**Hand-over after customer visit: three-pole indoor vacuum load break switch, 12 kV, 630 A**

The customer builds ring main cubicles and packaged substations. They need an unfused switch that breaks load current in vacuum, then shows a visible isolating gap. About 2,000 a year.

**Ratings:** 50 Hz, 20 kA for 4 s (50 kA peak), 75 kV impulse, 85 kV across the open gap, to IEC 62271-102 and -103. Their cubicle rule is 125 mm of air between bare live metal and earth or the next pole, or a solid insulating wall between. Creepage is 240 mm. The cubicle provides touch protection.

**Fit:**
- Poles 210 mm apart.
- Six M12 fixings, 640 mm across, at heights 90, 490 and 750 mm.
- Busbars and cable bars are 40 mm wide, with M12 bolts.
- Operating face on the right, 279 mm from the nearest pole centre. The ports for the handle and for freeing the door are 230 mm apart in height and 45 mm in depth.
- Room: 1,150 mm high, 500 mm deep.
- Their lifting trolley takes 90 kg.

**Operation:**
- Closed by hand with a removable handle, at a speed that doesn't depend on the operator.
- At most 160 N·m. Stops and locks must survive that too.
- A cable box leaves 160° of handle sweep.
- Opened by a push of at most 60 N, or remotely at 220 V DC, down to 65% voltage, even after a year standing closed in a dusty room.
- The cubicle door may be freed only with the switch open, and closing must be barred while the door is free. The door's keeper can suit us.

**Cost:** €900 ex works, or they stay with their present supplier.

**Our side:** a medium switchgear works with machining, sheet metal, welding and finishing. Regional suppliers cover castings, forgings, plastics and rubber, extrusions, springs, heat treatment and electrical components.

## Design

**What the brief turns into**

1. **Two breaks in series, in a fixed order.** The vacuum contacts must part first and clear at a current zero, which comes every 10 ms at 50 Hz. Only then may the visible gap open. On closing the order reverses. One drive must time both, because two drives would need an interlock between them and would strain the €900.

2. **Load cases.** These are 630 A continuous, 20 kA for 4 s, a 160 N·m handle against any stop or lock, and the charged closing spring. At 50 kA peak, neighbouring phases push at 2 × 10⁻⁷ × 50,000² / 0.21 = 2.4 kN per metre.

**Fitting two breaks into 1,150 mm**

3. **The isolator stands behind the interrupter.** Stacking them would be simpler, but the interrupter chamber is 245 mm high. Added to this 1,008 mm pole it gives about 1,250 mm, which is too tall. Side by side, the isolator rod's drive uses the same height as the interrupter. The rod axis is 310 mm from the mounting face and the interrupter axis 404 mm.

4. **A straight-moving rod, 20 mm in diameter.** Open, it sits level with the top of its lower contact and leaves 838 − 707 = 131 mm to the upper one. An insulating crank of 206 mm reach lifts it 210 mm while the main shaft turns 54°. A longer crank would need less swing but would push everything toward the 500 mm depth limit.

5. **One moulding per pole carries everything live below the gap.** Separate post insulators would need a metal carrier and more alignment. At 6,000 poles a year a press mould is affordable, and one SMC support saves pieces and fitting time. Cast epoxy also insulates well, but it occupies its mould longer. A second SMC moulding, the shedded bell, holds the upper contact. It would hide 93 mm of the gap, so a clear window is glued into its front. Its earthed inserts are only 120 mm from a closed rod. A wall across the bell's tail screens them, and the way round below it is 52 + √(68² + 38²) = 130 mm.

**Making one stroke do two jobs**

6. **Cam plates at the end of the rod's travel.** The crosshead under the rod runs in a straight track, so the interrupter rests. Over the last 25.5 mm before full contact pressure, the track bends and tilts two cam plates. They turn a bell crank, which closes the 6.5 mm vacuum gap and adds 2 mm of overtravel. When the vacuum contacts part on opening, the rod still has 48 mm to fall before it leaves its contact band. I estimate 17 to 24 ms for that.

7. **Contact pressure comes from a spring in each pole.** The 5 mm wire spring gives an estimated 1,420 N. The bell crank's arms are 28 and 47 mm, so the cams push with 1,420 × 28/47 = 846 N. Horns on the cam plates lift the trunnion if contacts have welded. A nut reached from above the roof corrects gap and wear by ±2.5 mm.

**Closing at a speed the operator cannot spoil**

8. **A spring over dead centre.** The crank throw is 35 mm, so half a turn stretches the spring 70 mm. At an estimated 770 to 2,900 N it stores 1,835 N × 0.07 m = 128 J. About 36 J goes into the two opening springs.

9. **The handle is 19 mm off the camshaft's axis.** A coaxial handle would need 180°, and the cable box allows 160°. Offset, the charging finger turns the camshaft half a turn in 130°. The price is torque: at mid-charge, 1,835 N × 35 mm × 60/41 = 94 N·m, with an estimated peak of 107 N·m. A ratchet holds the spring if the handle is released.

10. **A half-shaft latch holds the switch closed.** The rocker's tail, 164 mm long, rests on a 12 mm trip shaft with an estimated 725 N. Button and coil turn the same shaft. A lock arm blocks a second charge while the switch is closed.

11. **The main shaft is a tube, 40 mm outside and 24 mm inside.** The bore removes 36% of the mass but only 13% of the torsional stiffness. Its acetal bushes insulate it, so a 50 mm² braid earths it. Two bought shock absorbers brake the strokes.

12. **The door has its own key.** A shaft with an 8 mm square end draws the door bolt and raises a shutter over the handle's port. It ends at the right plate and is carried there and in the front plate; taken on to the left plate, it would weigh 2.1 kg more. The handle is made for a 17 mm square and therefore cannot force the interlock. The position flag blocks the shutter while the switch is closed, and a sprung feeler locks the door shaft while the door is open.

**Carrying 630 A**

13. **Copper conductors.** The top terminal is 40 × 8 mm (2.0 A/mm²), the rod 314 mm² (2.0) and the outgoing bar 40 × 6 mm (2.6). At a 13.5 mm hole the bar narrows to 159 mm², or 4.0 A/mm², over a short length. A C-shaped foil link follows the moving stem. Brass sleeves carry bolt force through the SMC, so joints clamp metal to metal.

**Making 2,000 a year**

- **Frame, cage, levers:** laser-cut steel, folded where needed, with frame and cage subassemblies welded. This needs no press tools, which serves the cost aim. Holes stay clear of bends, and pivots are reamed.
- **Supports, bells, cranks:** pressed SMC with drafted walls; slides or split moulds free the side chambers and sheds. Precise holes are drilled afterwards.
- **Windows, guards:** injection-moulded polycarbonate, 2.5 mm thick, or 4 mm for the windows in the bells.
- **Partitions:** 3 mm polycarbonate sheet, cut and folded hot.
- **Shafts, pins, pillars:** turned from bar, except the main shaft, which is sawn from tube. Squares, cross pins or welds pass the torque.
- **Cams, rocker, pawl, bell cranks:** 16MnCr5, case-hardened on the working faces.
- **Closing spring:** hooks wound down to 47.5 mm, against a 60 mm body, to reduce their bending stress.
- **Bought:** interrupters, contact bands, foil links, bearings, absorbers, trip coil, terminal block and fasteners.

**Order of assembly**

1. Weld and coat the frame. Fit bushes, absorbers, main shaft, braid and insulating cranks.
2. Wire the trip coil on the inner plate, then build the mechanism outward and close the cage.
3. Fit the door shaft, interlock and panel, then hook on the main springs.
4. Build each pole on the bench. Braze the foil links away from the mouldings. Glue the clear windows into the bells.
5. Bolt on poles and bells. Close slowly, centre each bell on its rod, then tighten it.
6. Fit windows, then partitions, set gaps and speeds, and test.

**Check against the brief**

| Target | Verdict |
|---|---|
| Pole pitch, fixings, bars, operating face, ports | Met as given |
| Height 1,150, depth 500 mm | Met: 1,008 and 472 |
| Mass 90 kg | Missed: estimated 93 kg. The frame, about 22 kg, must go from 4 to 3 mm sheet, except the 3 kg foot rail that holds the closing spring. This would give 93 − 19/4 = 88.3 kg; the frame's strength and stiffness have to be worked out again, and the first switch weighed |
| Air 125 mm | Met with solid walls where there is less, chiefly: the bell between its upper contact and the top beam, 310 − 198 − 20 = 92 mm apart; partitions between the screw heads of neighbouring poles, 120 mm; and the wall in the bell's tail between a closed rod and the earthed inserts, 120 mm |
| Creepage 240 mm | To be measured: a plain hollow in the insulating crank would give about 200 mm, and the three ribs that cross it, 8 mm proud of the sides, make this 200 + 3 × 2 × 8 = 248 mm; about 240 mm on the support. Neither path has any real margin, so one that measures short needs higher or more ribs before its mould is cut |
| Visible isolating gap | Met: the lowest 38 mm shows through the clear guard, and the other 93 mm through the window in the bell's front, which must be in place for the impulse and short-circuit tests |
| IEC 62271-102 and -103, with 75 and 85 kV impulse | To be tested; gap 131 mm |
| 630 A heating | To be tested; at 150 µΩ a pole, 3 × 630² × 0.00015 = 179 W |
| 20 kA for 4 s, 50 kA peak | To be tested; 83 A/mm² in the bar's full section. In 4 s this heats it from 40 °C to about 240 °C, and its tin melts at 232 °C; a thicker bar, with its mass, has to be worked out before the test |
| Handle sweep 160° | Met: 143° between stops |
| Handle torque 160 N·m | To be tested; estimated 107 |
| Stops and locks at 160 N·m | To be tested |
| Closing speed independent of operator | Spring-driven; speed to be set and tested |
| Button 60 N | To be tested; estimated 20 to 47 N |
| Trip at 65% voltage | To be tested; a dry latch needs up to 64 N estimated, or 64 / 0.65² = 152 N at full voltage. The 200 N coil gives 200 N × 0.65² = 85 N and draws 2.8 A; one of 120 N would give only 51 N. Opening after a year closed in dust isn't shown, by button or coil; both have to be tried on a latch that has stood and gathered dust |
| Door interlock | Provided in both directions; to be tested |
| €900 | Not costed; served by shared mouldings, laser-cut steel and one drive. Parts and hours have to be added up before release |

The 120 mm between screw heads is a trade against wall strength. The support is 90 mm wide. At 85 mm, the 3.3 mm screw recesses would leave only about 0.7 mm of wall. Insulating partitions therefore stand between the poles. They also screen the window screws, whose raised heads are 109 mm apart, and reach 32 mm beyond them, so that the way round the edge is 2 × √(54.6² + 32²) = 127 mm. The model below still has the 4 mm frame and the 6 mm outgoing bar, and these hold up its release. Friction and the absorbers' behaviour are also uncertain, so adjustable eye bolts set the speeds on test.

design.py (build123d, millimetres) builds the pieces and their assembly, and ends with product, the parts list, where each made piece names the folder of its shop programs. Its other words: bodies: what moves as one, the first standing still; joins: how the copies of a body hold; joints: a tree, each at 0 in the pose drawn; after: joints that move first; stops: copies that meet at the end of a range; loops: pins that close a linkage; followers: pushed along until they touch; springs: their two ends; cables: drawn only; order: each copy with the way it comes from, and how far; show: about six seconds of the product at work; stands: false if it is held, hung or bolted down; mounted: what a wall, door or bench holds; along: threaded on before the wire is fixed; pushed: stays until it is moved on; bends: pressed aside as the other moves; yearly: how many are made in a year; spec: the ratings, loads, sizes and flows of such a product; harnesses: wires and cables with their ends, holds and runs, cut to length. Part 1 of 4:

FILE: design.py
"""Indoor vacuum load break switch, 12 kV 630 A, unfused, with its drive on the right. It stands open.

x = 0 is the mounting face and the poles lie toward -x; the shafts run along y, with the panel at -y.
A pair of numbers is a place (x, z); angles count anticlockwise as seen from the panel.
Threads without a lock nut or conical washer are set with locking compound; pivots, latch and contacts are greased.
"""
from math import acos, atan, atan2, cos, degrees, dist, radians, sin, tan

from build123d import *


O = (0, 0)
UP = (Align.CENTER, Align.CENTER, Align.MIN)
DOWN = (Align.CENTER, Align.CENTER, Align.MAX)
CUT = Mode.SUBTRACT
SIDES = (-1, 1)
DRAFT, CORE_DRAFT = 1, 0.5
PLAY, RUN, EDGE = 0.3, 0.06, 0.5  # play in cut holes, play of journals, chamfer of turned ends
CLEAR = {4: 4.5, 5: 5.5, 6: 6.6, 8: 9, 10: 11, 12: 13.5}
HEXAGON = {5: 8, 6: 10, 8: 13, 10: 16, 12: 18, 25: 32}
E_CLIPS = {6: (12, 0.7), 7: (14, 0.9), 9: (18.5, 1.1)}  # DIN 6799, groove: outside, thickness
SMALL_BUSH, BUSH, LARGE_BUSH = (12, 14, 7, 20), (20, 23, 11.5, 30), (25, 28, 11.5, 35)  # ISO 3547: bore, seat, length, flange

# Frame
PITCH = 210
POLES = (-PITCH, 0, PITCH)
SHEET, PLATE = 4, 5
INSIDE = 301
OUTSIDE = INSIDE + SHEET
FOOT, TOP, DEPTH, HEAD_DEPTH, FLANGE = 10, 830, 152, 198, 39
SLOT_Y, SLOT_Z, SLOT = 320, (90, 490, 750), (30, 13)  # M12 fixing, 640 x 660
BEAM_X, TOP_BEAM_Z, POLE_BEAM_Z, LOWER_BEAM_Z, TIE_BAR_Z = -148, 795, 636, (168, 232), (324, 366)
BELL_BOLT, BELL_PLAY, POLE_BOLT, ARM_BOLT_Z = (-169, 24), 2, (17, 698), 196  # each bell is centred on its closed rod and then bolted tight
POLE_BOLTS = (POLE_BOLT, (-POLE_BOLT[0], POLE_BOLT[1]), (0, ARM_BOLT_Z))
EARTH_BOLT, RAIL_Z = (-78, 38), 14
PARTITION_T, PARTITION_X, PARTITION_Z, PARTITION_FLANGE = 3, -472, (330, 675), 25  # its edges lie at least 32 beyond the poles' screw heads
PARTITION_Y = [y + (PITCH + PARTITION_T) / 2 for y in POLES[:2]]
PARTITION_SCREW, PARTITION_SCREW_Z = 17, (345, 660)
SHUTTER_HOLE, AUXILIARY_HOLE = (-141, 764), (-87, 597)

# Pole
ROD_X, BOTTLE_X = -310, -404
BODY, BAND, LEG, SHIELD, ROOM = 45, 48, 22, 42, 37.8  # half widths
NOSE, CHIN, BACK_X, SPLIT_X = (-451, 672), (-445, 398), -283, -375
FLOOR_Z, CEILING_Z, ROOF_Z, BOSS_Z, BELL_Z, BELL_TOP, HEIGHT = 417, 662, NOSE[1], 700, 745, 963, 1008
WALL, FLOOR, ARM_TOP = 10, 12, BELL_Z - 1.5
CROSS_X, SKIRT_X, STAND_OFF_D = -206, -165, 26  # two stand-offs behind a skirt give 240 of creepage to the beam
BOSS = (55, 24)  # across, corner radius: it keys the guard
SHEDS = (760, 816, 852, 888, 924, BELL_TOP - 4.5)
BAR_X, BAR_W, BAR_T, BAR_HOLES = -367, 40, 6, (20, 60, 378)  # bar end 40: holes 13.5, 20 from the end, next 40 on
PALM_T, PALM_SLOT, PALM_SUNK, CONTACT_SCREW_Y = 8, 8.1, 15, 12
WINDOW_T, WINDOW_SCREWS = 2.5, ((-404, 627), (-437, 411))
LEVER_PIVOT, CAM_PIVOT, GUIDE_SCREW = (-432, 637), (-293, 409), (-293, 561)
AXLE_D, SUNK = 10, 3.3  # live screw heads lie flush, 120 from the next pole's
BOTTLE_Z, BOTTLE_H, BRAID_T, SHOULDER, SEAT_T = FLOOR_Z + BAR_T, 131, 8, 50, 2.5
GAP, WIPE, SETTING = 6.5, 2, 2.5  # vacuum gap, overtravel, and how far the stem's nut sets them either way
STEM_D, STEM_ACROSS, KEY_T = 22, 17, 4
BLOCK = 14  # across the flats of trunnion and crosshead
TRUNNION = (BOTTLE_X, LEVER_PIVOT[1] + (GAP + WIPE) / 2)
SPRING_SEAT_Z = TRUNNION[1] + BLOCK / 2 - SHOULDER
STEM_Z = SPRING_SEAT_Z - SEAT_T - BRAID_T
LEVER_TILT = degrees(atan((GAP + WIPE) / 2 / (BOTTLE_X - LEVER_PIVOT[0])))
LEVER_ARM, LEVER_HALF, LEVER_T, LEVER_WEB = 47, 20, 3, 14.6
TIE, GUIDE_T, CAM_Y, CAM_TILT, TRACK = (-345, 576), 10, 22, 4.8, 17
TRACK_ROLLER, SHIM, ROLLER_Y = (7, 16, 7.8), (7, 13, 0.3), (19.3, 27.5)  # RSTO 5 and DIN 988: bore, outside, width
RAMP_Z, GUIDE_Z, OVERRUN = (577, 593.5, 602.5), (377, 634), 6  # the crosshead's height as the contacts start, touch and are pressed home
LAP_X, SLEEVE_PALM_Z = (-386, -366), CEILING_Z - 15  # a stack of copper foils, 40 x 8, is brazed to both palms
LINK_Z = (STEM_Z + 1.5 * BRAID_T, SLEEVE_PALM_Z - BRAID_T / 2)
SLEEVE_Z, MOUTH_Z, CONTACT_BORE, SOCKET_BORE, SOCKET_DEPTH, LEAD_IN = 633, 838, 20.5, 21, 91, (25, 3.5)
BAND_Z, BAND_GROOVE, LOCK_NUT, INSERT_D, BOSS_INSERT, INSERT_FLANGE = 4.5, (22.4, 17.8), 7, 20, (14, 16), 2

# Main shaft and drive
MAIN, ROCKER, PORT, DOOR, TRIP, BUTTON = (-104, 494), (-130, 435), (-60, 350), (-105, 120), (-122, 270), (-124, 244)
TUBE_D, TUBE_BORE, SHAFT_D, TUBE_HALF, STUB_PIN_Y = 40, 24, 25, 298.5, 279
DROOP, SWING, FULL_SWING = 25, 54, 56  # the cranks' slope when open; turn to the latch, and to the end of the guides
CRANK_HALF, EAR, CRANK_BOLT, SPRING_EYE = 19, 8, (4, -45), (42, 53)
DAMPER_R, DAMPER_ANGLE, DAMPER_NOSE, DAMPER_D, DAMPER_SEAT, DAMPER_STROKE, DAMPER_OUT = 90, 20, 11, 25, 40, 25, 37
CRANK_R, CRANK_ANGLE, ROCKER_R, ROCKER_ANGLE = 50, 70, 85, 28
ROLLER_R, ROLLER_W, ROLLER_ARM, CAM_BASE = 15, 12, 75, 18  # STO 10
CAM_LAW = list(zip(range(176, 346, 10), (-1.6, -0.8, 1, 4.9, 11.3, 19.3, 27.7, 35.8, 42.2, 46.9, 49.9, 51.4, 52.3, 53.1, 53.9, 54.8, 55.4)))  # turns of camshaft and main shaft
THROW, HUB_T, ARM_T, DRIVE_T, FINGER_T = 35, 8, 10, 20, 12
DRIVE_R, ECCENTRIC, ECCENTRIC_ANGLE = 41, 19, 118  # the handle is off the camshaft's axis: 130 degrees give half a turn
PIN_D, PIN_TRAVEL, END_SUNK, FINGER_BACK, BEVEL = 14, 8, 8, ((63, 26), (0, 36)), 30
HANDLE_RANGE, LOCKED_AT, STOP = (-6, 137), 115, (16, 20)  # the handle's stops, and where the closed switch bars its way back
TEETH, RATCHET_R, PAWL_ANGLE, PAWL_TIP, PAWL_TAIL, CATCH_SPAN = 45, (57, 60), 80, (32, -7), (-3, 19), 52
CAM_BEARING, TRIP_BEARING, LEVER_BEARING = (25, 52, 15), (12, 16, 10), (5, 16, 5)  # 6205, HK 1210 and 625
CAM_SEAT = CAM_BEARING[1] - 0.02  # M7
BIG_SQUARE, CAM_SQUARE, SQUARE = 19, 21, 15
HANDLE_SQUARE, KEY_SQUARE = 17, 8  # the door shaft takes a cabinet key, so that the handle cannot force the interlock
INNER_Y, OUTER_Y, FRONT_Y, PANEL_Y = -OUTSIDE - PLATE, -393, -454, POLES[0] - 279
CHEEK_Y, MID_Y, PAWL_Y, RATCHET_Y, FINGER_Y = (-319.5, -336.5), -325.5, -399, -400, -426
ARM_Y, LOCK_Y = RATCHET_Y - PLATE, FINGER_Y - PIN_TRAVEL
CAGE_X, CAGE_Z, PILLARS, REAR_PILLAR = (-146, -9), 160, ((-136, 461), (-136, 187), (-20, 187)), (-20, 461)
CLOSING_Y, CLOSING_ANCHOR, OPENING_ANCHOR = -252, (-34, 50), (-30, 762)  # the eye bolts set the speeds
OPENING_Y = (-PITCH / 2, PITCH / 2)
COIL, COIL_Y, SHELF_Z, COIL_STROKE, COIL_H = -94, -349, 233, 6, 42
TRIP_EYE, POST, LEVER_Y = (-141, 270), (-141, 405), -426.5
NOTCH, NOTCH_R, NOTCH_ANGLE, LATCH_ANGLE, LEVER_END = (-316, -345), 2, 76, 168, 22
BUTTON_STROKE, TRIP_TURN, BUFFER_D, SQUEEZE = 17, 18, 25, 0.5

# Panel and door interlock
PANEL_X, PANEL_Z, PANEL_T, PANEL_FLANGE = (-171, -15), (53, 493), 2, 53
BEHIND_Y = PANEL_Y + PANEL_T
STUDS = ((PORT[0], 215), (PORT[0], 300), (-148, 215), (-148, 380))
FLAG_WINDOW, HASP = (PORT[0], 386), (-471, 119)
BOLT_Y, DISC_Y, SHUTTER_Y, TONGUE_Z, FEELER_Z = -469, -473.5, -482.5, (146, 168), (65.5, 87.5)
DOOR_TURN, YOKE_R, DETENT_R, DISC_R, BALL_IN = 80, 30, 48, 55, 0.85
FEELER_OUT, FEELER_IN, FEELER_POST, FEELER_EYE, FEELER_SPRING_Y = 10, 2, (-52, 66), (-36, 78), -464.5

# Wiring
BRAID_BOLT, BRAID_R, LUG_ANGLES = (-28, 320), 36, (DAMPER_ANGLE - 90, 90)  # a copper braid of 50 mm2 earths the main shaft
LUG_T, LUG_REACH, LUG_H, LUG_BARREL, LUG_WASHER = 3.5, 22, 30, 14, (8.4, 18, 2)
TAB, TAB_X, WIRE_PITCH = (6.3, 0.8, 9), 6, 12  # the coil's tabs, DIN 46244
TERMINALS_X, TERMINALS, TERMINAL_FIXING, ENTRY_Z = -50, (42, 20, 12), 15.5, 5  # the block hangs under the shelf, where a screwdriver reaches it from below
P_CLIP_BORE, P_CLIP_W, P_CLIP_T, P_CLIP_REACH, P_CLIP_WASHER = 6.4, 10, 1.2, 11, (4.3, 9, 0.8)
P_CLIP_UP, JACKET_Z = P_CLIP_BORE / 2 + P_CLIP_T, 200
LEAD_CLIP, SUPPLY_CLIP = (TERMINALS_X - P_CLIP_REACH, 203), (TERMINALS_X - P_CLIP_REACH, 174)  # their screws, on the inner and the outer plate
BLOCK_PEG, BLOCK_SCREW = [(TERMINALS_X + s * TERMINAL_FIXING, COIL_Y) for s in SIDES]

# Springs: wire, outside, and outside of the hooks; those of the main springs are wound down to ease their bending
CLOSING_COIL, OPENING_COIL, TRIP_COIL = (9.5, 60, 47.5), (3.8, 28, 19), (0.8, 7, 7)
CONTACT_COIL, LIFTING_COIL, BUTTON_COIL = (5, 28), (3, 30), (0.6, 10)


def polar(at, r, angle):
    return at[0] + r * cos(radians(angle)), at[1] + r * sin(radians(angle))


def bearing(a, b):
    return degrees(atan2(b[1] - a[1], b[0] - a[0]))


def swung(point, angle, about=O):
    return polar(about, dist(about, point), bearing(about, point) + angle)


def seen(point, origin):
    return point[0] - origin[0], point[1] - origin[1]


def apex(a, from_a, b, from_b, side):
    """The point at these distances from a and b, left (1) or right (-1) of the line between them."""
    span = dist(a, b)
    return polar(a, from_a, bearing(a, b) + side * degrees(acos((from_a**2 + span**2 - from_b**2) / (2 * from_a * span))))


def rocker_turn(main):
    return ROCKER_ANGLE - bearing(ROCKER, apex(ROCKER, ROCKER_R, swung(CRANK_PIN, -main, MAIN), LINK, -1))


# Linkage of a pole
REACH = MAIN[0] - ROD_X
CROSSHEAD = (ROD_X, MAIN[1] - REACH * tan(radians(DROOP)))
CROSSHEAD_TOP = MAIN[1] + REACH * tan(radians(FULL_SWING - DROOP))
KNEE = polar(LEVER_PIVOT, LEVER_ARM, LEVER_TILT - 90)
NOSE_SLOPE = bearing(KNEE, swung(swung(KNEE, -2 * LEVER_TILT, LEVER_PIVOT), -CAM_TILT, CAM_PIVOT))
GUIDE_Y = ROOM + (CAM_PIVOT[0] - SPLIT_X) * tan(radians(CORE_DRAFT))

# Linkage of the drive
CRANK_PIN, ROCKER_PIN = polar(MAIN, CRANK_R, CRANK_ANGLE), polar(ROCKER, ROCKER_R, ROCKER_ANGLE)
LINK = dist(CRANK_PIN, ROCKER_PIN)
LATCHED = rocker_turn(SWING)
CAMSHAFT = polar(PORT, ECCENTRIC, ECCENTRIC_ANGLE)
REST = bearing(CAMSHAFT, CLOSING_ANCHOR)
SPRING_PIN, DRIVE_PIN = polar(CAMSHAFT, THROW, REST), polar(CAMSHAFT, DRIVE_R, ECCENTRIC_ANGLE + 90)
CHARGE, FINGER_ANGLE, BACK_ANGLE = 2 * degrees(atan(DRIVE_R / ECCENTRIC)), bearing(PORT, DRIVE_PIN), bearing(*FINGER_BACK) - 90
BACK_R, LOCK_ANGLE = swung(FINGER_BACK[0], -BACK_ANGLE)[0], FINGER_ANGLE - LOCKED_AT + BACK_ANGLE - 180
PAWL = polar(polar(CAMSHAFT, RATCHET_R[0] - PAWL_TIP[1], PAWL_ANGLE), PAWL_TIP[0], PAWL_ANGLE + 90)
PAWL_EYE = polar(PAWL, dist(O, PAWL_TAIL), bearing(O, PAWL_TAIL) + PAWL_ANGLE - 90)
PAWL_POST, FEELER_ANCHOR = polar(PAWL_EYE, CATCH_SPAN, 0), polar(FEELER_EYE, CATCH_SPAN, 180)
ROLLER = apex(ROCKER, ROLLER_ARM, CAMSHAFT, CAM_BASE + ROLLER_R, -1)
LATCH = [swung(seen(polar(polar(TRIP, 6, LATCH_ANGLE), along, LATCH_ANGLE + 90), ROCKER), LATCHED) for along in (0.45, -3)]
TAIL_R, TAIL_ANGLE = dist(O, LATCH[0]), bearing(O, LATCH[1])
BUFFER = polar(polar(ROCKER, 158, TAIL_ANGLE), BUFFER_D / 2 - SQUEEZE, TAIL_ANGLE + 90)
BOLT_PIN, SHUTTER_PIN = polar(DOOR, YOKE_R, 270 - DOOR_TURN / 2), polar(DOOR, YOKE_R, -DOOR_TURN / 2)
YOKE_STROKE = 2 * YOKE_R * sin(radians(DOOR_TURN / 2))
DETENT, LOCK_PIN = polar(DOOR, DETENT_R, 270), polar(DOOR, DISC_R + 4, 328)
DAMPER_Y = INSIDE - DAMPER_SEAT / 2
DAMPERS = [(polar(polar(MAIN, DAMPER_R, DAMPER_ANGLE - turn), DAMPER_NOSE + DAMPER_OUT - pushed, way), way, pushed)  # for opening and for closing
           for turn, way, pushed in ((0, 103, 22.5), (41, 242, 0))]
BRAID_ENDS = list(zip((polar(MAIN, BRAID_R, DAMPER_ANGLE), BRAID_BOLT), (DAMPER_Y - ARM_T / 2, INSIDE), LUG_ANGLES))

# Turned pieces: (diameter, length) from one end, and the y at which the shafts begin
STUB_Y, ROCKER_SHAFT_Y, CAMSHAFT_Y, LEFT_END_Y, DOOR_END_Y = 259, -305.5, -289, 315, -235
SHAFT_BORE, SLEEVE_BORE, SPACER_BORE, PILLAR_HOLE, PORT_BORE = SHAFT_D + 0.2, 20.25, 8.2, 8.2, 28
END_TAP, THREAD_EDGES = {"tap": 8, "depth": 17}, (1, EDGE)
UPPER_CONTACT = [(40, BELL_TOP - WALL - MOUTH_Z)]
LOWER_CONTACT = [(42, SLEEVE_PALM_Z - SLEEVE_Z), (30, BOSS_Z + LOCK_NUT - SLEEVE_PALM_Z)]
ISOLATOR_ROD = [(10, 10), (7.7, 3), (20, 302)]
STEM_SCREW = [(10, 22), (7.7, 3), (14, SHOULDER - SETTING), (7.7, 3), (10, 15)]
STEM_NUT = [(20 - RUN, 34)]
JOINT_SLEEVE = [(22, FLOOR), (29, 2)]
CROSSHEAD_END, CLIP_EDGES = [(TRACK_ROLLER[0], 1.2), (6, 0.8), (TRACK_ROLLER[0], 16.4), (12, 8.8)], (0.3, 0.3)
CROSSHEAD_STEPS = [*CROSSHEAD_END, (20, 20.8), *CROSSHEAD_END[::-1]]
TRUNNION_STEPS = [(8 - RUN, 11.5), (30, 33), (8 - RUN, 11.5)]
KNEE_PIN, KNEE_ROLLER, KNEE_BORE = [(8, 1.5), (7, 1.1), (8, 55.8), (7, 1.1), (8, 1.5)], [(14, 6)], 8 + RUN
TIE_PIN = [(8 + RUN, 12), (12, 2 * CAM_Y), (8 + RUN, 12)]
CAM_STUD = [(9 + RUN, 8), (10.9, 6.8), (14, 1.5)]
LEVER_SPACER, AXLE_BORE = [(14, 18)], AXLE_D + 0.2
JOINT_PIN = [(14, 2), (10 - RUN, ROLLER_W + 2 * PLATE + PLAY), (7, 1.1), (10 - RUN, 2)]
SHAFT_BUSH = [(32.7, 1.8), (31.9, 4.2), (44, 8)]
IDLE_STUB = [(TUBE_BORE - PLAY, 40), (SHAFT_D - RUN, 14.5), (35, 6)]
DRIVE_STUB = [*IDLE_STUB, (SHAFT_D, ROLLER_W + 2 * PLATE - 0.5)]
CHEEK_SPACER, ROCKER_SPACER = [(32, ROLLER_W)], [(32, 9)]
ROCKER_SHAFT = [(12 - RUN, 5.8), (SHAFT_D, 80), (20 - RUN, 95)]
CAMSHAFT_STEPS = [(SHAFT_D + 0.01, CAMSHAFT_Y - MID_Y + ARM_T), (20 - RUN, 81)]  # k6 for its ball bearing
CAM_SLEEVE = [(25, 52.2)]
DRIVE_PIN_STEPS, PIN_BORE = [(17, 2), (PIN_D - RUN, DRIVE_T - 2)], {"drill": 10.25, "depth": 10}
CRANK_PIN_STEPS = [(20, 38.5), (24, 3), (12, 11), (24, 3)]
HANDLE_SHAFT, WELD_ROOM = [(SHAFT_D - RUN, 33.2), (23.9, 1.3), (SHAFT_D - RUN, 18.5)], 3
HANDLE_BOSS, BOSS_Y = [(40, 20.5)], FINGER_Y - FINGER_T - 2
CAGE_PILLAR = [(14, INNER_Y - OUTER_Y)]
FRONT_PILLAR = [(8, 11.5), (6, 2.5), (16, OUTER_Y - PLATE - FRONT_Y)]
SPRING_POST = [(6, 10), (4.4, 2), (10, COIL_Y - OUTER_Y - 13), (6, 4), (3.8, 2), (6, 2)]
CLIP_Y, TRIP_D = (OUTER_Y + 2.6, OUTER_Y - 6.3), 11.96
TRIP_SHAFT = [(12, LEFT_END_Y + INSIDE), (TRIP_D, -INSIDE - CLIP_Y[0]), (9, 1.3),
              (TRIP_D, CLIP_Y[0] - CLIP_Y[1] - 1.3), (9, 1.3), (TRIP_D, CLIP_Y[1] - LEVER_Y + HUB_T - 1.3)]
DOOR_SHAFT = [(SHAFT_D, DOOR_END_Y - BOLT_Y - 0.5), (20, 20.5)]
COLLAR, COLLAR_BOLT, COLLAR_ANGLE = [(40, 56)], 47, 235
DOOR_COLLARS = ((-TUBE_HALF, 1), (-313.5, -1))  # y and way: one on each side of the right plate's bush
PANEL_SPACER = [(12, 5), (18, FRONT_Y - PLATE - BEHIND_Y - 5)]
FEELER_POST_STEPS = [(8 + RUN, PLATE), (12, FRONT_Y - PLATE - BOLT_Y - PLAY), (8 - RUN, SHEET + 2 * PLAY), (7, 1.1), (8 - RUN, 2)]
PORT_RING = [(34.7, 4.8), (33.9, 2.2), (42, 1.5)]
BUTTON_Y = -390
BUTTON_SEAT, BUTTON_LONG = 64, 53
CONE = ((5.5, 36), (15, 62))
PUSH_ROD = [(2.5, 0), (3, 0.5), (3, 25), (4, 25), (4, 36), *CONE, (15, BUTTON_SEAT), (9.95, BUTTON_SEAT), (9.95, 70), (9.45, 70.5)]
CONE_SLOPE = radians(90 - bearing(*CONE))
LEVER_X = BUTTON[0] - TRIP[0] + CONE[0][0] + (BUTTON_Y - LEVER_Y + HUB_T / 2 - CONE[0][1]) * tan(CONE_SLOPE) + LEVER_BEARING[1] / 2 / cos(CONE_SLOPE)


def outline(*corners, mode=Mode.ADD):
    """Draws a polygon in the open sketch; a corner's third number is its radius."""
    with BuildSketch() as shape:
        turning = sum(a[0] * b[1] - a[1] * b[0] for a, b in zip(corners, corners[1:] + corners[:1]))
        Polygon(*[c[:2] for c in corners][:: 1 if turning > 0 else -1], align=None)
        for x, y, radius in (c for c in corners if len(c) == 3):
            fillet(shape.vertices().sort_by_distance((x, y, 0))[0], radius)
    add(shape.sketch, mode=mode)


def oblong(x0, x1, y0, y1, *radius, mode=Mode.ADD):
    outline(*[(x, y, *radius) for x, y in ((x0, y0), (x1, y0), (x1, y1), (x0, y1))], mode=mode)


def arm(a, ra, b, rb):
    """Draws two eyes and the tangents between them."""
    lean = degrees(acos((ra - rb) / dist(a, b)))
    left, right = bearing(a, b) + lean, bearing(a, b) - lean
    with BuildSketch() as shape:
        with BuildLine():
            ThreePointArc(polar(a, ra, left), polar(a, -ra, bearing(a, b)), polar(a, ra, right))
            Line(polar(a, ra, right), polar(b, rb, right))
            ThreePointArc(polar(b, rb, right), polar(b, rb, bearing(a, b)), polar(b, rb, left))
            Line(polar(b, rb, left), polar(a, ra, left))
        make_face()
    add(shape.sketch)


def holes(d, *places):
    for place in places:
        with Locations(place):
            Circle(d / 2, mode=CUT)


def slot(a, b, width):
    SlotCenterPoint(polar(a, dist(a, b) / 2, bearing(a, b)), b, width, mode=CUT)


def square_hole(across, d, angle=0):
    """The hole for a square that is milled on a shaft of diameter d."""
    with BuildSketch() as hole:
        Rectangle(across + 0.15, across + 0.15, rotation=angle)
        Circle(d / 2 + 0.1, mode=Mode.INTERSECT)
    add(hole.sketch, mode=CUT)


def folded(x0, x1, legs, y0, y1, t=SHEET, z=0, radius=1):
    """Adds a sheet that lies on z, with its edges at x0 and x1 folded up to the heights in legs; the inner radius is in thicknesses."""
    ends = [[(x, z, (radius + 1) * t), (x, z + leg), (x + way * t, z + leg), (x + way * t, z + t, radius * t)] if leg else [(x, z), (x, z + t)]
            for x, way, leg in zip((x0, x1), (1, -1), legs)]
    with BuildSketch(Plane.XZ.offset(-y1)) as section:
        outline(*ends[0], *ends[1][::-1])
    extrude(section.sketch, y1 - y0)


def prism(plane, u0, u1, v0, v1, length, taper=0, mode=Mode.ADD):
    """Adds or cuts a block that stands on the plane; a negative taper widens it."""
    with BuildSketch(plane) as foot:
        oblong(u0, u1, v0, v1)
    with BuildSketch(plane.offset(length)) as head:
        less = abs(length) * tan(radians(taper))
        oblong(u0 + less, u1 - less, v0 + less, v1 - less)
    loft([foot.sketch, head.sketch], ruled=True, mode=mode) if taper else extrude(foot.sketch, length, mode=mode)


def drill(d, at, way, depth):
    with Locations(Plane(at, z_dir=way)):
        Cylinder(d / 2, depth, align=UP, mode=CUT)


def profile(steps, edges=(EDGE, EDGE)):
    """The outside of a stepped shaft as (radius, z), with a chamfer at each end."""
    points, z = [], 0
    for d, length in steps:
        points += [(d / 2, z), (d / 2, z + length)]
        z += length
    (first, _), (last, _), (a, b) = points[0], points[-1], edges
    return [(first - a, 0), (first, a), *points[1:-1], (last, z - b), (last - b, z)]


def length(steps):
    return sum(step[1] for step in steps)


def revolved(points, bore=0, mode=Mode.ADD):
    with BuildSketch(Plane.XZ.rotated((0, 0, 180))) as half:
        outline((bore / 2, points[0][1]), *points, (bore / 2, points[-1][1]))
    revolve(half.sketch, Axis.Z, mode=mode)


def turned(steps, bore=0, flats=(), drilled=(), edges=(EDGE, EDGE)):
    """A stepped round piece along z; flats: (across, count, from, to); drilled: (d, at, way, depth)."""
    with BuildPart() as piece:
        revolved(profile(steps, edges), bore)
        for across, count, z0, z1 in flats:
            with Locations((0, 0, z0)), PolarLocations(across / 2 + 20, count):
                Box(40, 60, z1 - z0, align=UP, mode=CUT)
        for hole in drilled:
            drill(*hole)
    return piece.part


def end_hole(steps, tap, depth):
    return tap, (0, 0, length(steps)), (0, 0, -1), depth


def cross_hole(d, z, across, angle=0):
    return d, (*polar(O, across / 2, angle), z), (*polar(O, -1, angle), 0), across


# ---- Frame


def side_plate(hand, options):
    with BuildPart() as plate:
        folded(*sorted((-hand * HEAD_DEPTH, 0)), (0, FLANGE)[::hand], FOOT, TOP)
        with BuildSketch():
            outline(*[(-hand * x, z) for x, z in ((HEAD_DEPTH, FOOT), (DEPTH, FOOT), (DEPTH, 648), (HEAD_DEPTH, 788))])
            for d, (x, z) in [(32, MAIN), (22, SHUTTER_HOLE), (16, (-170, 813)), *options]:
                with Locations((hand * x, z)):
                    Circle(d / 2)
        extrude(amount=SHEET, mode=CUT)
        with BuildSketch(Plane.YZ), Locations(*[(z, SLOT_Y - INSIDE) for z in SLOT_Z]):
            SlotOverall(*SLOT)
        extrude(amount=SHEET, both=True, mode=CUT)
    return plate.part


def make_right_plate():
    accessories = [(-113, 820), (-113, 742), (-22, 742), (-130, 688), (-30, 688)]
    accessories += [(AUXILIARY_HOLE[0] + 24 * i, AUXILIARY_HOLE[1] + 16 * j) for i in SIDES for j in SIDES]
    return side_plate(1, [(32, DOOR), (38, AUXILIARY_HOLE), (CAM_BEARING[1] + 2, CAMSHAFT), (16, ROCKER), (18, TRIP), (CLEAR[12], EARTH_BOLT), (CLEAR[6], LEAD_CLIP),
                          *[(5, at) for at in accessories], *[(CLEAR[8], at) for at in (*PILLARS, BUFFER)]])


def make_left_plate():
    return side_plate(-1, [(18, TRIP), (CLEAR[8], BRAID_BOLT)])


def make_top_beam():
    with BuildPart() as beam:
        folded(-HEAD_DEPTH, -8, (TOP - TOP_BEAM_Z,) * 2, -INSIDE, INSIDE)
        with Locations(*[(BELL_BOLT[0], y + s * BELL_BOLT[1]) for y in POLES for s in SIDES]):
            Hole(5 + BELL_PLAY)
        with Locations(*[(OPENING_ANCHOR[0], y) for y in OPENING_Y]):
            Hole(CLEAR[10] / 2)
    return beam.part


def make_pole_beam():
    bolt_z = POLE_BOLT[1] - POLE_BEAM_Z
    with BuildPart() as beam:
        folded(BEAM_X, -66, (bolt_z + 14, 0), -INSIDE, INSIDE)
        with BuildSketch(Plane.YZ):
            oblong(-INSIDE, INSIDE, 0, 22)
            for y in POLES:
                oblong(y - 30, y + 30, 0, bolt_z + 14, 5)  # a tab behind each pole
                holes(CLEAR[10], *[(y + s * POLE_BOLT[0], bolt_z) for s in SIDES])
            for y in PARTITION_Y:
                screw = y - PARTITION_SCREW, PARTITION_SCREW_Z[1] - POLE_BEAM_Z
                oblong(screw[0] - 15, screw[0] + 15, 0, screw[1] + 12, 5)  # a smaller tab behind each partition
                holes(5, screw)
        extrude(amount=BEAM_X, mode=Mode.INTERSECT)
    return beam.part


def make_lower_beam():
    with BuildPart() as beam:
        folded(-LOWER_BEAM_Z[1], -LOWER_BEAM_Z[0], (25, 25), -INSIDE, INSIDE)
        with Locations(*[(-ARM_BOLT_Z, y) for y in POLES]):
            Hole(CLEAR[10] / 2)
    return beam.part


def make_tie_bar():
    with BuildPart() as bar:
        with BuildSketch():
            oblong(-TIE_BAR_Z[1], -TIE_BAR_Z[0], -INSIDE, INSIDE)
            holes(CLEAR[8], *[(-sum(TIE_BAR_Z) / 2, y) for y in POLES])
            holes(5, *[(-PARTITION_SCREW_Z[0], y - PARTITION_SCREW) for y in PARTITION_Y])
        extrude(amount=SHEET)
    return bar.part


def make_foot_rail():
    with BuildPart() as rail:
        folded(-60, 0, (25, 71), -INSIDE, INSIDE)
        with Locations((CLOSING_ANCHOR[0], CLOSING_Y)):
            Hole(CLEAR[10] / 2)
    return rail.part


# ---- Mouldings

SUPPORT_HOLES = [
    *[(6.2, (x, s * BODY, z), (0, -s, 0), 9) for s in SIDES for x, z in (CAM_PIVOT, GUIDE_SCREW)],
    *[(6, (x, s * LEG, z), (0, -s, 0), 12) for s in SIDES for x, z in ((-324, 195), (-352, 28))],  # for the fuse trip's levers
    (INSERT_D, (BEAM_X, 0, ARM_BOLT_Z), (-1, 0, 0), 13),
    *[(JOINT_SLEEVE[0][0] + 0.25, at, way, FLOOR + 1) for at, way in (
        ((BOTTLE_X, 0, FLOOR_Z - FLOOR), (0, 0, 1)), ((BAR_X, 0, BAR_HOLES[1]), (1, 0, 0)), ((BAR_X + BAR_T, 0, BAR_HOLES[2]), (1, 0, 0)))],
]
STAND_OFF_TAPS = [(BOSS_INSERT[0], (BEAM_X - INSERT_FLANGE, y, z), (-1, 0, 0), BOSS_INSERT[1]) for y, z in POLE_BOLTS[:2]]
STEM_GUIDE_HOLE = (BUSH[1], (BOTTLE_X, 0, ROOF_Z), (0, 0, -1), FLOOR)
AXLE_HOLES = [(AXLE_D - 0.03, (LEVER_PIVOT[0], s * BODY, LEVER_PIVOT[1]), (0, -s, 0), 9) for s in SIDES]
WEB_X, HIP_Z, ARM_Z, LEG_X, TOE_Z, TROUGH = BAR_X + BAR_T + FLOOR, 371, (166, 226), -298, 18, (-354, 86, 356)
POCKETS = {  # by the way that each opens
    "-Z": [(Plane.XY.offset(230), -345, -317, -13, 13, -215, -CORE_DRAFT),  # hollow of the leg
           (Plane.XY.offset(78), -355, -300, -15.5, 15.5, -62, -CORE_DRAFT),
           (Plane.XY.offset(40), BAR_X - 3, -350, -15, 15, -25, -CORE_DRAFT),  # room for the nut at the bar's end
           (Plane.XY.offset(ARM_Z[1] + 16), -283, BEAM_X - WALL - 0.3, -14, 14, -90, -CORE_DRAFT),  # slot in the lower arm
           (Plane.XY.offset(ARM_Z[1]), -308, -280, -13, 13, -160, -CORE_DRAFT)],
    "+Z": [(Plane.XY.offset(ROOF_Z), -280, CROSS_X - WALL, -41.5, 41.5, 75, -CORE_DRAFT)],  # upper arm
    "-X": [(Plane.YZ.offset(SPLIT_X), -ROOM - 0.7, ROOM + 0.7, FLOOR_Z - 1, CEILING_Z - 1, -80, -DRAFT),  # for the interrupter
           (Plane.YZ.offset(BAR_X + BAR_T), -ROOM, ROOM, 355, FLOOR_Z - FLOOR + 0.5, -90, -DRAFT),
           (Plane.YZ.offset(-343), -13, 13, 172, 226, -30, -DRAFT)],
    "+X": [(Plane.YZ.offset(SPLIT_X), -ROOM, ROOM, 398, CEILING_Z, 230, -CORE_DRAFT),  # for the isolator
           (Plane.YZ.offset(WEB_X), -ROOM - 0.2, ROOM + 0.2, GUIDE_Z[0] - 0.5, 400, 75, -CORE_DRAFT),
           (Plane.YZ.offset(WEB_X), -15, 15, 361, 390, 75, -DRAFT),
           (Plane.YZ.offset(-347), -15.5, 15.5, 238, 385, 70, -DRAFT),
           (Plane.YZ.offset(CROSS_X), -41.5, 41.5, ROOF_Z, 750, 80, -CORE_DRAFT),
           (Plane.YZ.offset(SKIRT_X), -42, 42, 660, 750, 40, -CORE_DRAFT)],
}


def roof_hole(mode):
    with Locations((ROD_X, 0, CEILING_Z - 2)):  # for the lower contact
        Cone(15.2, 15.7, 45, align=UP, mode=mode)


def slab(section, half, radius):
    """Adds a section, extruded both ways, with its edges rounded."""
    with BuildPart() as block:
        extrude(section.sketch, half, both=True)
        fillet(block.faces().filter_by(Plane.XZ).edges(), radius)
    add(block.part)


def make_support(drilled=(*SUPPORT_HOLES, *AXLE_HOLES, *STAND_OFF_TAPS, STEM_GUIDE_HOLE)):
    with BuildPart() as support:
        with BuildSketch(Plane.XZ, mode=Mode.PRIVATE) as body:  # open at the sides of the interrupter
            outline(NOSE, (-160, ROOF_Z), (-160, 648), (BACK_X, 556, 150), (BACK_X, HIP_Z), (BAR_X, HIP_Z), (-372, 396, 18), CHIN)
            outline((-460, 622), (-392, 620, 40), (-392, 421, 35), (-460, 419), mode=CUT)
        slab(body, BODY, 2)
        with BuildSketch(Plane.XZ, mode=Mode.PRIVATE) as roof:  # with the upper arm
            outline(NOSE, (-269, ROOF_Z), (-268, ARM_TOP), (-140, ARM_TOP), (-134, 728), (BEAM_X, ROOF_Z), (-158, 663), (NOSE[0] + 0.5, 663))
        slab(roof, BAND, 1.5)
        with BuildSketch(Plane.XZ, mode=Mode.PRIVATE) as leg:  # with the lower arm
            outline((BAR_X + 3, HIP_Z + 4), (LEG_X, HIP_Z + 4), (LEG_X, ARM_Z[1] + 2, 24), (BEAM_X, ARM_Z[1] - 2, 5), (BEAM_X, ARM_Z[0] + 2, 5),
                    (-308, ARM_Z[0], 34), (-309, 69), (-338, TOE_Z), (BAR_X, TOE_Z), (BAR_X, HIP_Z - 10))
        slab(leg, LEG, 2.5)
        with BuildPart():  # trough behind the bar
            with BuildSketch(Plane.XY.offset(HIP_Z)):
                outline(*[(x, s * y) for s in SIDES for x, y in ((BAR_X, SHIELD), (-357, SHIELD), (-342, LEG))[::s]])
            extrude(amount=72 - HIP_Z)
            with BuildSketch(Plane.YZ):
                outline((-SHIELD, HIP_Z), (-SHIELD, 74, 24), (0, 72), (SHIELD, 74, 24), (SHIELD, HIP_Z))
            extrude(amount=BAR_X, mode=Mode.INTERSECT)
        x, z0, z1 = TROUGH
        with BuildSketch(Plane.XZ):
            outline((x - 55, z0 - 2), (x, z0), (x, z1), (x - 55, z1 + 2))
        revolve(axis=Axis((x - 55, 0, 0), (0, 0, 1)), mode=CUT)
        for z in (125, 268):  # ribs on the leg
            for s in SIDES:
                prism(Plane.XZ.offset(s * (LEG - 1)), -346, -309, z - 2.5, z + 2.5, s * 2.5, 20)
        for pocket in sum(POCKETS.values(), []):
            prism(*pocket, CUT)
        prism(Plane.XY.offset(FLOOR_Z - FLOOR), BOTTLE_X - 24, SPLIT_X, -21, 21, FLOOR)  # level seats
        prism(Plane.XY.offset(CEILING_Z), SPLIT_X, ROD_X + 24, -23, 23, 3)
        for z, less in ((ROOF_Z, 0), (BOSS_Z, 1)):
            with BuildSketch(Plane.XY.offset(z)), Locations((ROD_X, 0)):
                RectangleRounded(BOSS[0] - 2 * less, BOSS[0] - 2 * less, BOSS[1] - less)
        loft(ruled=True)
        roof_hole(CUT)
        with Locations(*[Plane.YZ.offset(CROSS_X) * Pos(at) for at in POLE_BOLTS[:2]]):
            Cone(STAND_OFF_D / 2 + 0.5, STAND_OFF_D / 2, BEAM_X - INSERT_FLANGE - CROSS_X, align=UP)
            Cone(5.5, 6, BEAM_X - INSERT_FLANGE - CROSS_X, align=UP, mode=CUT)
        for s in SIDES:  # oval panel, pad and screw holes on each side
            with BuildSketch(Plane.XZ.offset(s * BODY)), Locations((-336, 475)):
                Ellipse(30, 74)
            extrude(amount=-s, mode=CUT)
            with BuildSketch(Plane.XZ.offset(s * BODY)), Locations((-356, 571)):
                RectangleRounded(48, 30, 7, rotation=36)
            extrude(amount=s)
            for x, z in WINDOW_SCREWS:
                drill(2.3, (x, s * BODY, z), (0, -s, 0), 9)
            for x, z in (CAM_PIVOT, GUIDE_SCREW):
                drill(14.4, (x, s * BODY, z), (0, -s, 0), SUNK)
        for hole in drilled:
            drill(*hole)
    return support.part


def bell_section(z, more=0):
    """A square with crowned sides and round corners, which narrows upward."""
    half = 60 - (z - BELL_Z) / 30 + more
    with BuildSketch(Plane.XY.offset(z)) as section:
        with BuildLine():
            for a in range(0, 360, 90):
                ThreePointArc(swung((half - 4, 4 - half), a), polar(O, half, a), swung((half - 4, half - 4), a))
        make_face()
        fillet(section.vertices(), half / 2)
    return section.sketch


BELL_HOLES = [*[(INSERT_D, (BELL_BOLT[0] - ROD_X, s * BELL_BOLT[1], TOP_BEAM_Z), (0, 0, -1), WALL) for s in SIDES],
              *[(CLEAR[6], (0, s * CONTACT_SCREW_Y, BELL_TOP), (0, 0, -1), WALL) for s in SIDES]]
TAIL_SEAT, TAIL_END = -HEAD_DEPTH - ROD_X, BEAM_X - ROD_X


def bell_core():
    with BuildPart() as core:
        loft([bell_section(z, -7) for z in (BELL_Z - 1, BELL_TOP - WALL)])
        prism(Plane.XY.offset(TOP_BEAM_Z - WALL), 62, TAIL_END - 7, -42, 42, -45, -DRAFT)  # the wall left in front of it screens the earthed inserts
        prism(Plane.XY.offset(BELL_TOP), -BAR_W / 2 - PLAY, BAR_W / 2 + PLAY, -PALM_T / 2 - PLAY, PALM_T / 2 + PLAY, -WALL, -DRAFT)
    return core.part


def gap_opening(mode):
    """The opening in the bell's front that shows the isolating gap; it widens outward."""
    prism(Plane.YZ.offset(-30), -22, 22, BELL_Z - 1, MOUTH_Z + 5, -60, -DRAFT, mode)


def make_bell(drilled=BELL_HOLES):
    rows = [(BELL_Z, 0), *[(z + dz, more) for z in SHEDS for dz, more in ((-4.5, 0), (-1.5, 13), (1.5, 13), (4.5, 0))]]
    with BuildPart() as bell:
        loft([bell_section(*row) for row in rows], ruled=True)
        with BuildSketch(Plane.YZ):  # the tail, along which the lowest shed runs on
            flank = ((49, BELL_Z), (49, 756), (55, 757), (55, 762), (53, 763), (53, TOP_BEAM_Z - 1.5))
            outline((0, TOP_BEAM_Z - 0.5), *[(s * y, z) for s in SIDES for y, z in flank[::s]])
        extrude(amount=TAIL_END)
        prism(Plane.XY.offset(TOP_BEAM_Z), TAIL_SEAT, TAIL_END, -45, 45, -3)
        add(bell_core(), mode=CUT)
        gap_opening(CUT)
        for hole in drilled:
            drill(*hole)
    return bell.part


def make_gap_window():
    """Closes the opening in the bell, flush with its inside."""
    with BuildPart() as pane:
        loft([bell_section(z, -3) for z in (BELL_Z, BELL_TOP - WALL)])
        add(bell_core(), mode=CUT)
        gap_opening(Mode.INTERSECT)
    return pane.part


def make_partition():
    """Stands between two poles, whose screw heads are less than 125 apart."""
    with BuildPart() as partition:
        folded(PARTITION_X, BEAM_X, (0, PARTITION_FLANGE), *PARTITION_Z, PARTITION_T, radius=2)
        for z in PARTITION_SCREW_Z:
            drill(CLEAR[5], (BEAM_X, z, PARTITION_SCREW), (-1, 0, 0), PARTITION_T)
    return partition.part


def funnel(wall):
    """The guard's outside, or with wall 0 the room inside it."""
    sections = []
    for z, x, long, wide, corner in ((ROOF_Z, 0, BOSS[0] + 0.6, BOSS[0] + 0.6, BOSS[1]), (BOSS_Z, 0, BOSS[0] + 2, BOSS[0] + 2, BOSS[1]), (BELL_Z - PLAY, -8, 90, 104, 22)):
        with BuildSketch(Plane.XY.offset(z)) as section, Locations((x, 0)):
            RectangleRounded(long + 2 * wall, wide + 2 * wall, corner + wall)
        sections.append(section.face().outer_wire().moved(Pos(0, 0, z)))
    return Solid.make_loft(sections, ruled=True)


def make_guard():
    with BuildPart() as guard:
        add(funnel(WINDOW_T))
        add(funnel(0), mode=CUT)
    return guard.part


def window_body(wall):
    """The window's outside, or with wall 0 the room inside it; it leans with the support's front."""
    with BuildSketch(Plane.XY.offset(ROOF_Z)) as plan:
        outline(*[(x, s * y, *r) for s in SIDES for x, y, *r in
                  ((NOSE[0] - wall, BODY + wall, 1 + wall), (NOSE[0] + 80, BODY + wall + 80 * tan(radians(0.6))))[::s]])
    return Solid.extrude(plan.sketch.face(), (CHIN[0] - NOSE[0], 0, CHIN[1] - NOSE[1]))


WINDOW_HOLES = [(3.2, (x, s * (BODY + 4), z), (0, -s, 0), 5) for s in SIDES for x, z in WINDOW_SCREWS]


def make_window(drilled=WINDOW_HOLES):
    with BuildPart() as window:
        add(window_body(WINDOW_T))
        add(window_body(0), mode=CUT)
        with BuildSketch(Plane.XZ):
            outline((-460, ROOF_Z), NOSE, polar(NOSE, 24, bearing(NOSE, CHIN)), (-386, 646, 48), (-386, 405, 42), (-460, 403))
        extrude(amount=60, both=True, mode=Mode.INTERSECT)
        for hole in drilled:
            drill(*hole)
    return window.part


EAR_HOLE = (CLEAR[8], (*polar(O, TUBE_D / 2 + EAR, 90 - DROOP), 0), (*polar(O, -1, 90 - DROOP), 0), EAR + 2)
FORK, CREEPAGE_RIBS = 10.5, (-62, -81, -100)


def crank_core():
    with BuildPart() as core:
        with BuildSketch():
            outline((-255, -90), (-253, 30), (-176, 30), (-175, 11), (-50, 17), (-27, 27), (-25, -90))
        extrude(amount=CRANK_HALF, both=True)
        with BuildSketch(Plane.YZ):
            outline((-90, -FORK - 1.5), (30, -FORK), (30, FORK), (-90, FORK + 1.5))
        extrude(amount=-255, mode=Mode.INTERSECT)
        for x in CREEPAGE_RIBS:  # they cross the hollow
            prism(Plane.XZ.offset(35), x - 2, x + 2, -15, 15, -66, -DRAFT, CUT)
    return core.part


def make_insulating_crank(drilled=(EAR_HOLE,)):
    """Its arm points along -x; it sits on the shaft like a saddle, and its fork drives the crosshead."""
    r, bolt = TUBE_D / 2, swung(CRANK_BOLT, -DROOP)
    with BuildPart() as crank:
        with BuildSketch():
            outline((-215, -17), (-246, -11, 3), (-246, 11, 3), (-215, 17), (-105, 23), (-48, 24), (*swung((-22, r + EAR), -DROOP), 25), swung((13, r + EAR), -DROOP), swung((13, r), -DROOP),
                    swung((0, r), -DROOP), swung((0, -r), -DROOP), (bolt[0] + 13, bolt[1] + 16), (bolt[0] + 13, bolt[1] - 13, 12), (bolt[0] - 14, bolt[1] - 13, 14), (-52, -25), (-105, -23))
            Circle(r, mode=CUT)
            holes(CLEAR[8], bolt, (-15, -27))
            slot((-REACH + 1, 0), (-250, 0), CROSSHEAD_END[-1][0] + PLAY)
        extrude(amount=CRANK_HALF, both=True, taper=DRAFT)
        for x in CREEPAGE_RIBS:
            for s in SIDES:
                prism(Plane.XY, x - 3, x + 3, -35, 31, s * (CRANK_HALF + 8), 2)
        add(crank_core(), mode=CUT)
        for hole in drilled:
            drill(*hole)
    return crank.part


# ---- Current path


def make_terminal():
    with BuildPart() as palm:
        with BuildSketch():
            low = BELL_TOP - WALL - PALM_SUNK - HEIGHT
            outline((-BAR_W / 2, low), (BAR_W / 2, low), (BAR_W / 2, 0, 3), (-BAR_W / 2, 0, 3))
            holes(CLEAR[12], (0, -BAR_HOLES[0]))  # M12, for a bar 40 wide
        extrude(amount=PALM_T)
    return palm.part


def band_groove():
    with Locations((0, 0, BAND_Z)):
        Cylinder(BAND_GROOVE[0] / 2, BAND_GROOVE[1], align=UP, mode=CUT)


CONTACT_HOLES = [(6, (0, s * CONTACT_SCREW_Y, length(UPPER_CONTACT)), (0, 0, -1), 12) for s in SIDES]
MOUTH_EDGES, SLEEVE_EDGES, ROD_EDGES = (4, EDGE), (2, 1), (1, 3)
SLEEVE_FLATS, ROD_FLATS = [(36, 2, 0, LOWER_CONTACT[0][1] + 1)], [(17, 2, 0, 23)]


def make_upper_contact():
    with BuildPart() as contact:
        add(turned(UPPER_CONTACT, drilled=CONTACT_HOLES, edges=MOUTH_EDGES))
        Cylinder(SOCKET_BORE / 2, SOCKET_DEPTH, align=UP, mode=CUT)
        Cone(LEAD_IN[0] / 2, SOCKET_BORE / 2, LEAD_IN[1], align=UP, mode=CUT)
        band_groove()
        with Locations((0, 0, length(UPPER_CONTACT))):
            Box(50, PALM_SLOT, PALM_SUNK, align=DOWN, mode=CUT)
    return contact.part


def make_lower_contact():
    with BuildPart() as contact:
        add(turned(LOWER_CONTACT, CONTACT_BORE, SLEEVE_FLATS, edges=SLEEVE_EDGES))
        band_groove()
    return contact.part


def make_isolator_rod():
    return turned(ISOLATOR_ROD, flats=ROD_FLATS, edges=ROD_EDGES)


def make_joint_sleeve():
    """Carries a bolt's force through the moulding, so that the joint is clamped metal to metal."""
    return turned(JOINT_SLEEVE, CLEAR[12])


def make_outlet_seat():
    with BuildPart() as seat:
        folded(BOTTLE_X - 22, BAR_X + BAR_T, (0, BOTTLE_Z - 358), -BAR_W / 2, BAR_W / 2, BAR_T, radius=1.5)
        drill(CLEAR[10], (BOTTLE_X, 0, 0), (0, 0, 1), BAR_T)
        drill(CLEAR[12], (BAR_X, 0, BOTTLE_Z - BAR_HOLES[2]), (1, 0, 0), BAR_T)
    return seat.part


def make_outgoing_bar():
    with BuildPart() as bar:
        with BuildSketch():
            oblong(-BAR_HOLES[2] - 15, 0, -BAR_W / 2, BAR_W / 2, 2)
            holes(CLEAR[12], *[(-z, 0) for z in BAR_HOLES])
        extrude(amount=BAR_T)
    return bar.part


def make_bottle():
    ribs = [point for k in range(15) for point in ((31, 13 + 7 * k), (36.5, 16.5 + 7 * k, 2.5))]
    with BuildPart() as bottle:
        revolved([(20, 0), (20, 4), (29, 4), (29, 13), *ribs, (31, 118), (29, 118), (29, 124), (21, 124), (21, BOTTLE_H)])
        drill(10, (0, 0, 0), (0, 0, 1), 20)
        drill(STEM_D + 0.2, (0, 0, BOTTLE_H), (0, 0, -1), 30 + GAP)
    return bottle.part


def make_stem():
    steps = [(STEM_D, STEM_Z - BOTTLE_Z - BOTTLE_H + 30)]
    return turned(steps, flats=[(STEM_ACROSS, 2, length(steps) - 6, length(steps))], drilled=[end_hole(steps, 10, 22)])


def make_stem_key():
    """Sits on the stem's flats; a spanner on it keeps the screw's torque off the bellows."""
    with BuildPart() as key:
        with BuildSketch(mode=Mode.PRIVATE) as hole:
            Circle((STEM_D + PLAY) / 2)
            Rectangle(STEM_ACROSS + 0.2, 2 * STEM_D, mode=Mode.INTERSECT)
        hexagon(30, KEY_T)
        extrude(hole.sketch, KEY_T, mode=CUT)
    return key.part


def palm(r, bore, reach):
    with BuildPart() as plate:
        with BuildSketch():
            Circle(r)
            outline(*[(x, s * y) for s in SIDES for x, y in ((0, 15), (10, BAR_W / 2), (reach, BAR_W / 2))[::s]])
            holes(bore, O)
        extrude(amount=BRAID_T)
    return plate.part


def make_stem_palm():
    return palm(16, CLEAR[10], LAP_X[1] - BOTTLE_X)


def make_sleeve_palm():
    return palm(23, 30.5, ROD_X - LAP_X[0])


def make_link_end():
    """An end of the flexible link, where its foils are press-welded solid."""
    with BuildPart() as end:
        Box(LAP_X[1] - LAP_X[0], BAR_W, BRAID_T)
    return end.part


def make_contact_band():
    """Its waist is drawn 0.15 into the rod."""
    r, half, t, waist = BAND_GROOVE[0] / 2, 8.75, 0.3, 9.85
    with BuildPart() as band:
        with BuildSketch(Plane.XZ):
            with BuildLine():
                inner = ThreePointArc((r - t, -half), (waist, 0), (r - t, half))
                outer = ThreePointArc((r, -half), (waist + t, 0), (r, half))
                Line(inner @ 0, outer @ 0)
                Line(inner @ 1, outer @ 1)
            make_face()
        revolve(axis=Axis.Z, revolution_arc=350)
    return band.part

# ---- Linkage of a pole

CROSSHEAD_FLATS, CROSSHEAD_HOLE = [(BLOCK, 2, 26, 49.2)], cross_hole(10, length(CROSSHEAD_STEPS) / 2, BLOCK)
TRUNNION_FLATS, TRUNNION_HOLE = [(BLOCK, 2, 10.5, 45.5)], cross_hole(14.25, length(TRUNNION_STEPS) / 2, BLOCK)
NUT_FLATS = [(17, 2, length(STEM_NUT) - 7, length(STEM_NUT))]


def make_crosshead():
    return turned(CROSSHEAD_STEPS, flats=CROSSHEAD_FLATS, drilled=[CROSSHEAD_HOLE], edges=CLIP_EDGES)


def make_trunnion():
    return turned(TRUNNION_STEPS, flats=TRUNNION_FLATS, drilled=[TRUNNION_HOLE])


def make_stem_screw():
    """A stud, which is driven by its locked nut."""
    return turned(STEM_SCREW, edges=(1, 1))


def make_stem_nut():
    """Sets gap and wipe from above the roof, and runs in a bush there that takes the bell crank's side thrust."""
    return turned(STEM_NUT, 10, NUT_FLATS)


def make_knee_pin():
    """It and its washers are not magnetic, and so break the ring of steel round the stem."""
    return turned(KNEE_PIN)


def make_knee_roller():
    return turned(KNEE_ROLLER, KNEE_BORE)


def make_guide_plate():
    """Takes the side thrust of the crosshead's outer roller; its nose stops the tie pin when the interrupter is open."""
    with BuildPart() as guide:
        with BuildSketch():
            nose = TIE[0] + TIE_PIN[0][0] / 2
            outline((-327, GUIDE_Z[0], 4), (BACK_X - 1, GUIDE_Z[0], 4), (BACK_X - 1, GUIDE_Z[1], 4), (nose, GUIDE_Z[1], 4), (nose, 565), (-327, 545))
            slot((ROD_X, CROSSHEAD[1] - OVERRUN), (ROD_X, CROSSHEAD_TOP - 0.1), TRACK_ROLLER[1] + PLAY)
            holes(9, CAM_PIVOT)
            holes(6, GUIDE_SCREW)
        extrude(amount=GUIDE_T)
    return guide.part


def make_cam_plate():
    """Rests while the rod crosses the air gap; the bend in its track then drives its nose against the bell crank, and the end holds it.

    On the way back its horn lifts the trunnion, and so tears welded contacts apart.
    """
    aside, nose = (TRACK - TRACK_ROLLER[1]) / 2 - RUN, polar(KNEE, KNEE_ROLLER[0][0] / 2, NOSE_SLOPE - 90)
    horn, horn_slope = polar(TRUNNION, 4.4, 270), bearing(TRUNNION, swung(polar(TRUNNION, GAP + WIPE, 270), -CAM_TILT, CAM_PIVOT))
    path = [*[(ROD_X - aside, z) for z in (CROSSHEAD[1] - OVERRUN, RAMP_Z[0])],
            *[swung((ROD_X + aside, z), -share * CAM_TILT, CAM_PIVOT) for z, share in ((RAMP_Z[1], GAP / (GAP + WIPE)), (RAMP_Z[2], 1), (CROSSHEAD_TOP + 1, 1))]]
    with BuildPart() as cam:
        with BuildSketch():
            outline((-327, GUIDE_Z[0] + 3, 16), (BACK_X - 1, GUIDE_Z[0], 6), (BACK_X + 6, GUIDE_Z[1], 8), (-322, GUIDE_Z[1], 8), (-350, 602, 20),
                    (-378, 604, 8), (*polar(horn, 23, horn_slope), 2), (*polar(horn, -4, horn_slope), 2),
                    (*polar(nose, 16, NOSE_SLOPE), 2), (*polar(nose, -5, NOSE_SLOPE), 2), (-348, 570, 20), (-334, 470))
            with BuildLine() as line:
                Polyline(*path)
                for corner in path[1:-1]:
                    fillet(line.vertices().sort_by_distance((*corner, 0))[0], 12)
            SlotArc(line.wire(), TRACK, mode=CUT)
            holes(11, CAM_PIVOT)
            holes(8, TIE)
        extrude(amount=PLATE)
    return cam.part


LEVER_HOLES = [(d, (LEVER_HALF, y, 0), (-1, 0, 0), 2 * LEVER_HALF) for d, y in ((AXLE_D + 0.1, 0), (8.03, -LEVER_ARM))]


def make_bell_crank():
    """A channel that hangs from its pivot; its arms, along z, press the trunnion down."""
    with BuildPart() as lever:
        folded(-LEVER_HALF, LEVER_HALF, (LEVER_WEB + 35,) * 2, -LEVER_ARM - 8, 13, LEVER_T, -LEVER_WEB, 1.5)
        with BuildSketch(Plane.YZ):
            outline((13, -LEVER_WEB), (13, 35, 2), (4, 35, 1), (4, 23, 3), (-12, 18, 6), (-LEVER_ARM - 8, 7, 7), (-LEVER_ARM - 8, -7, 6), (-17, -7), (-17, -LEVER_WEB))
        extrude(amount=LEVER_HALF, both=True, mode=Mode.INTERSECT)
        for hole in LEVER_HOLES:
            drill(*hole)
    return lever.part


def make_cam_stud():
    return turned(CAM_STUD, 6)


def make_tie_pin():
    return turned(TIE_PIN)
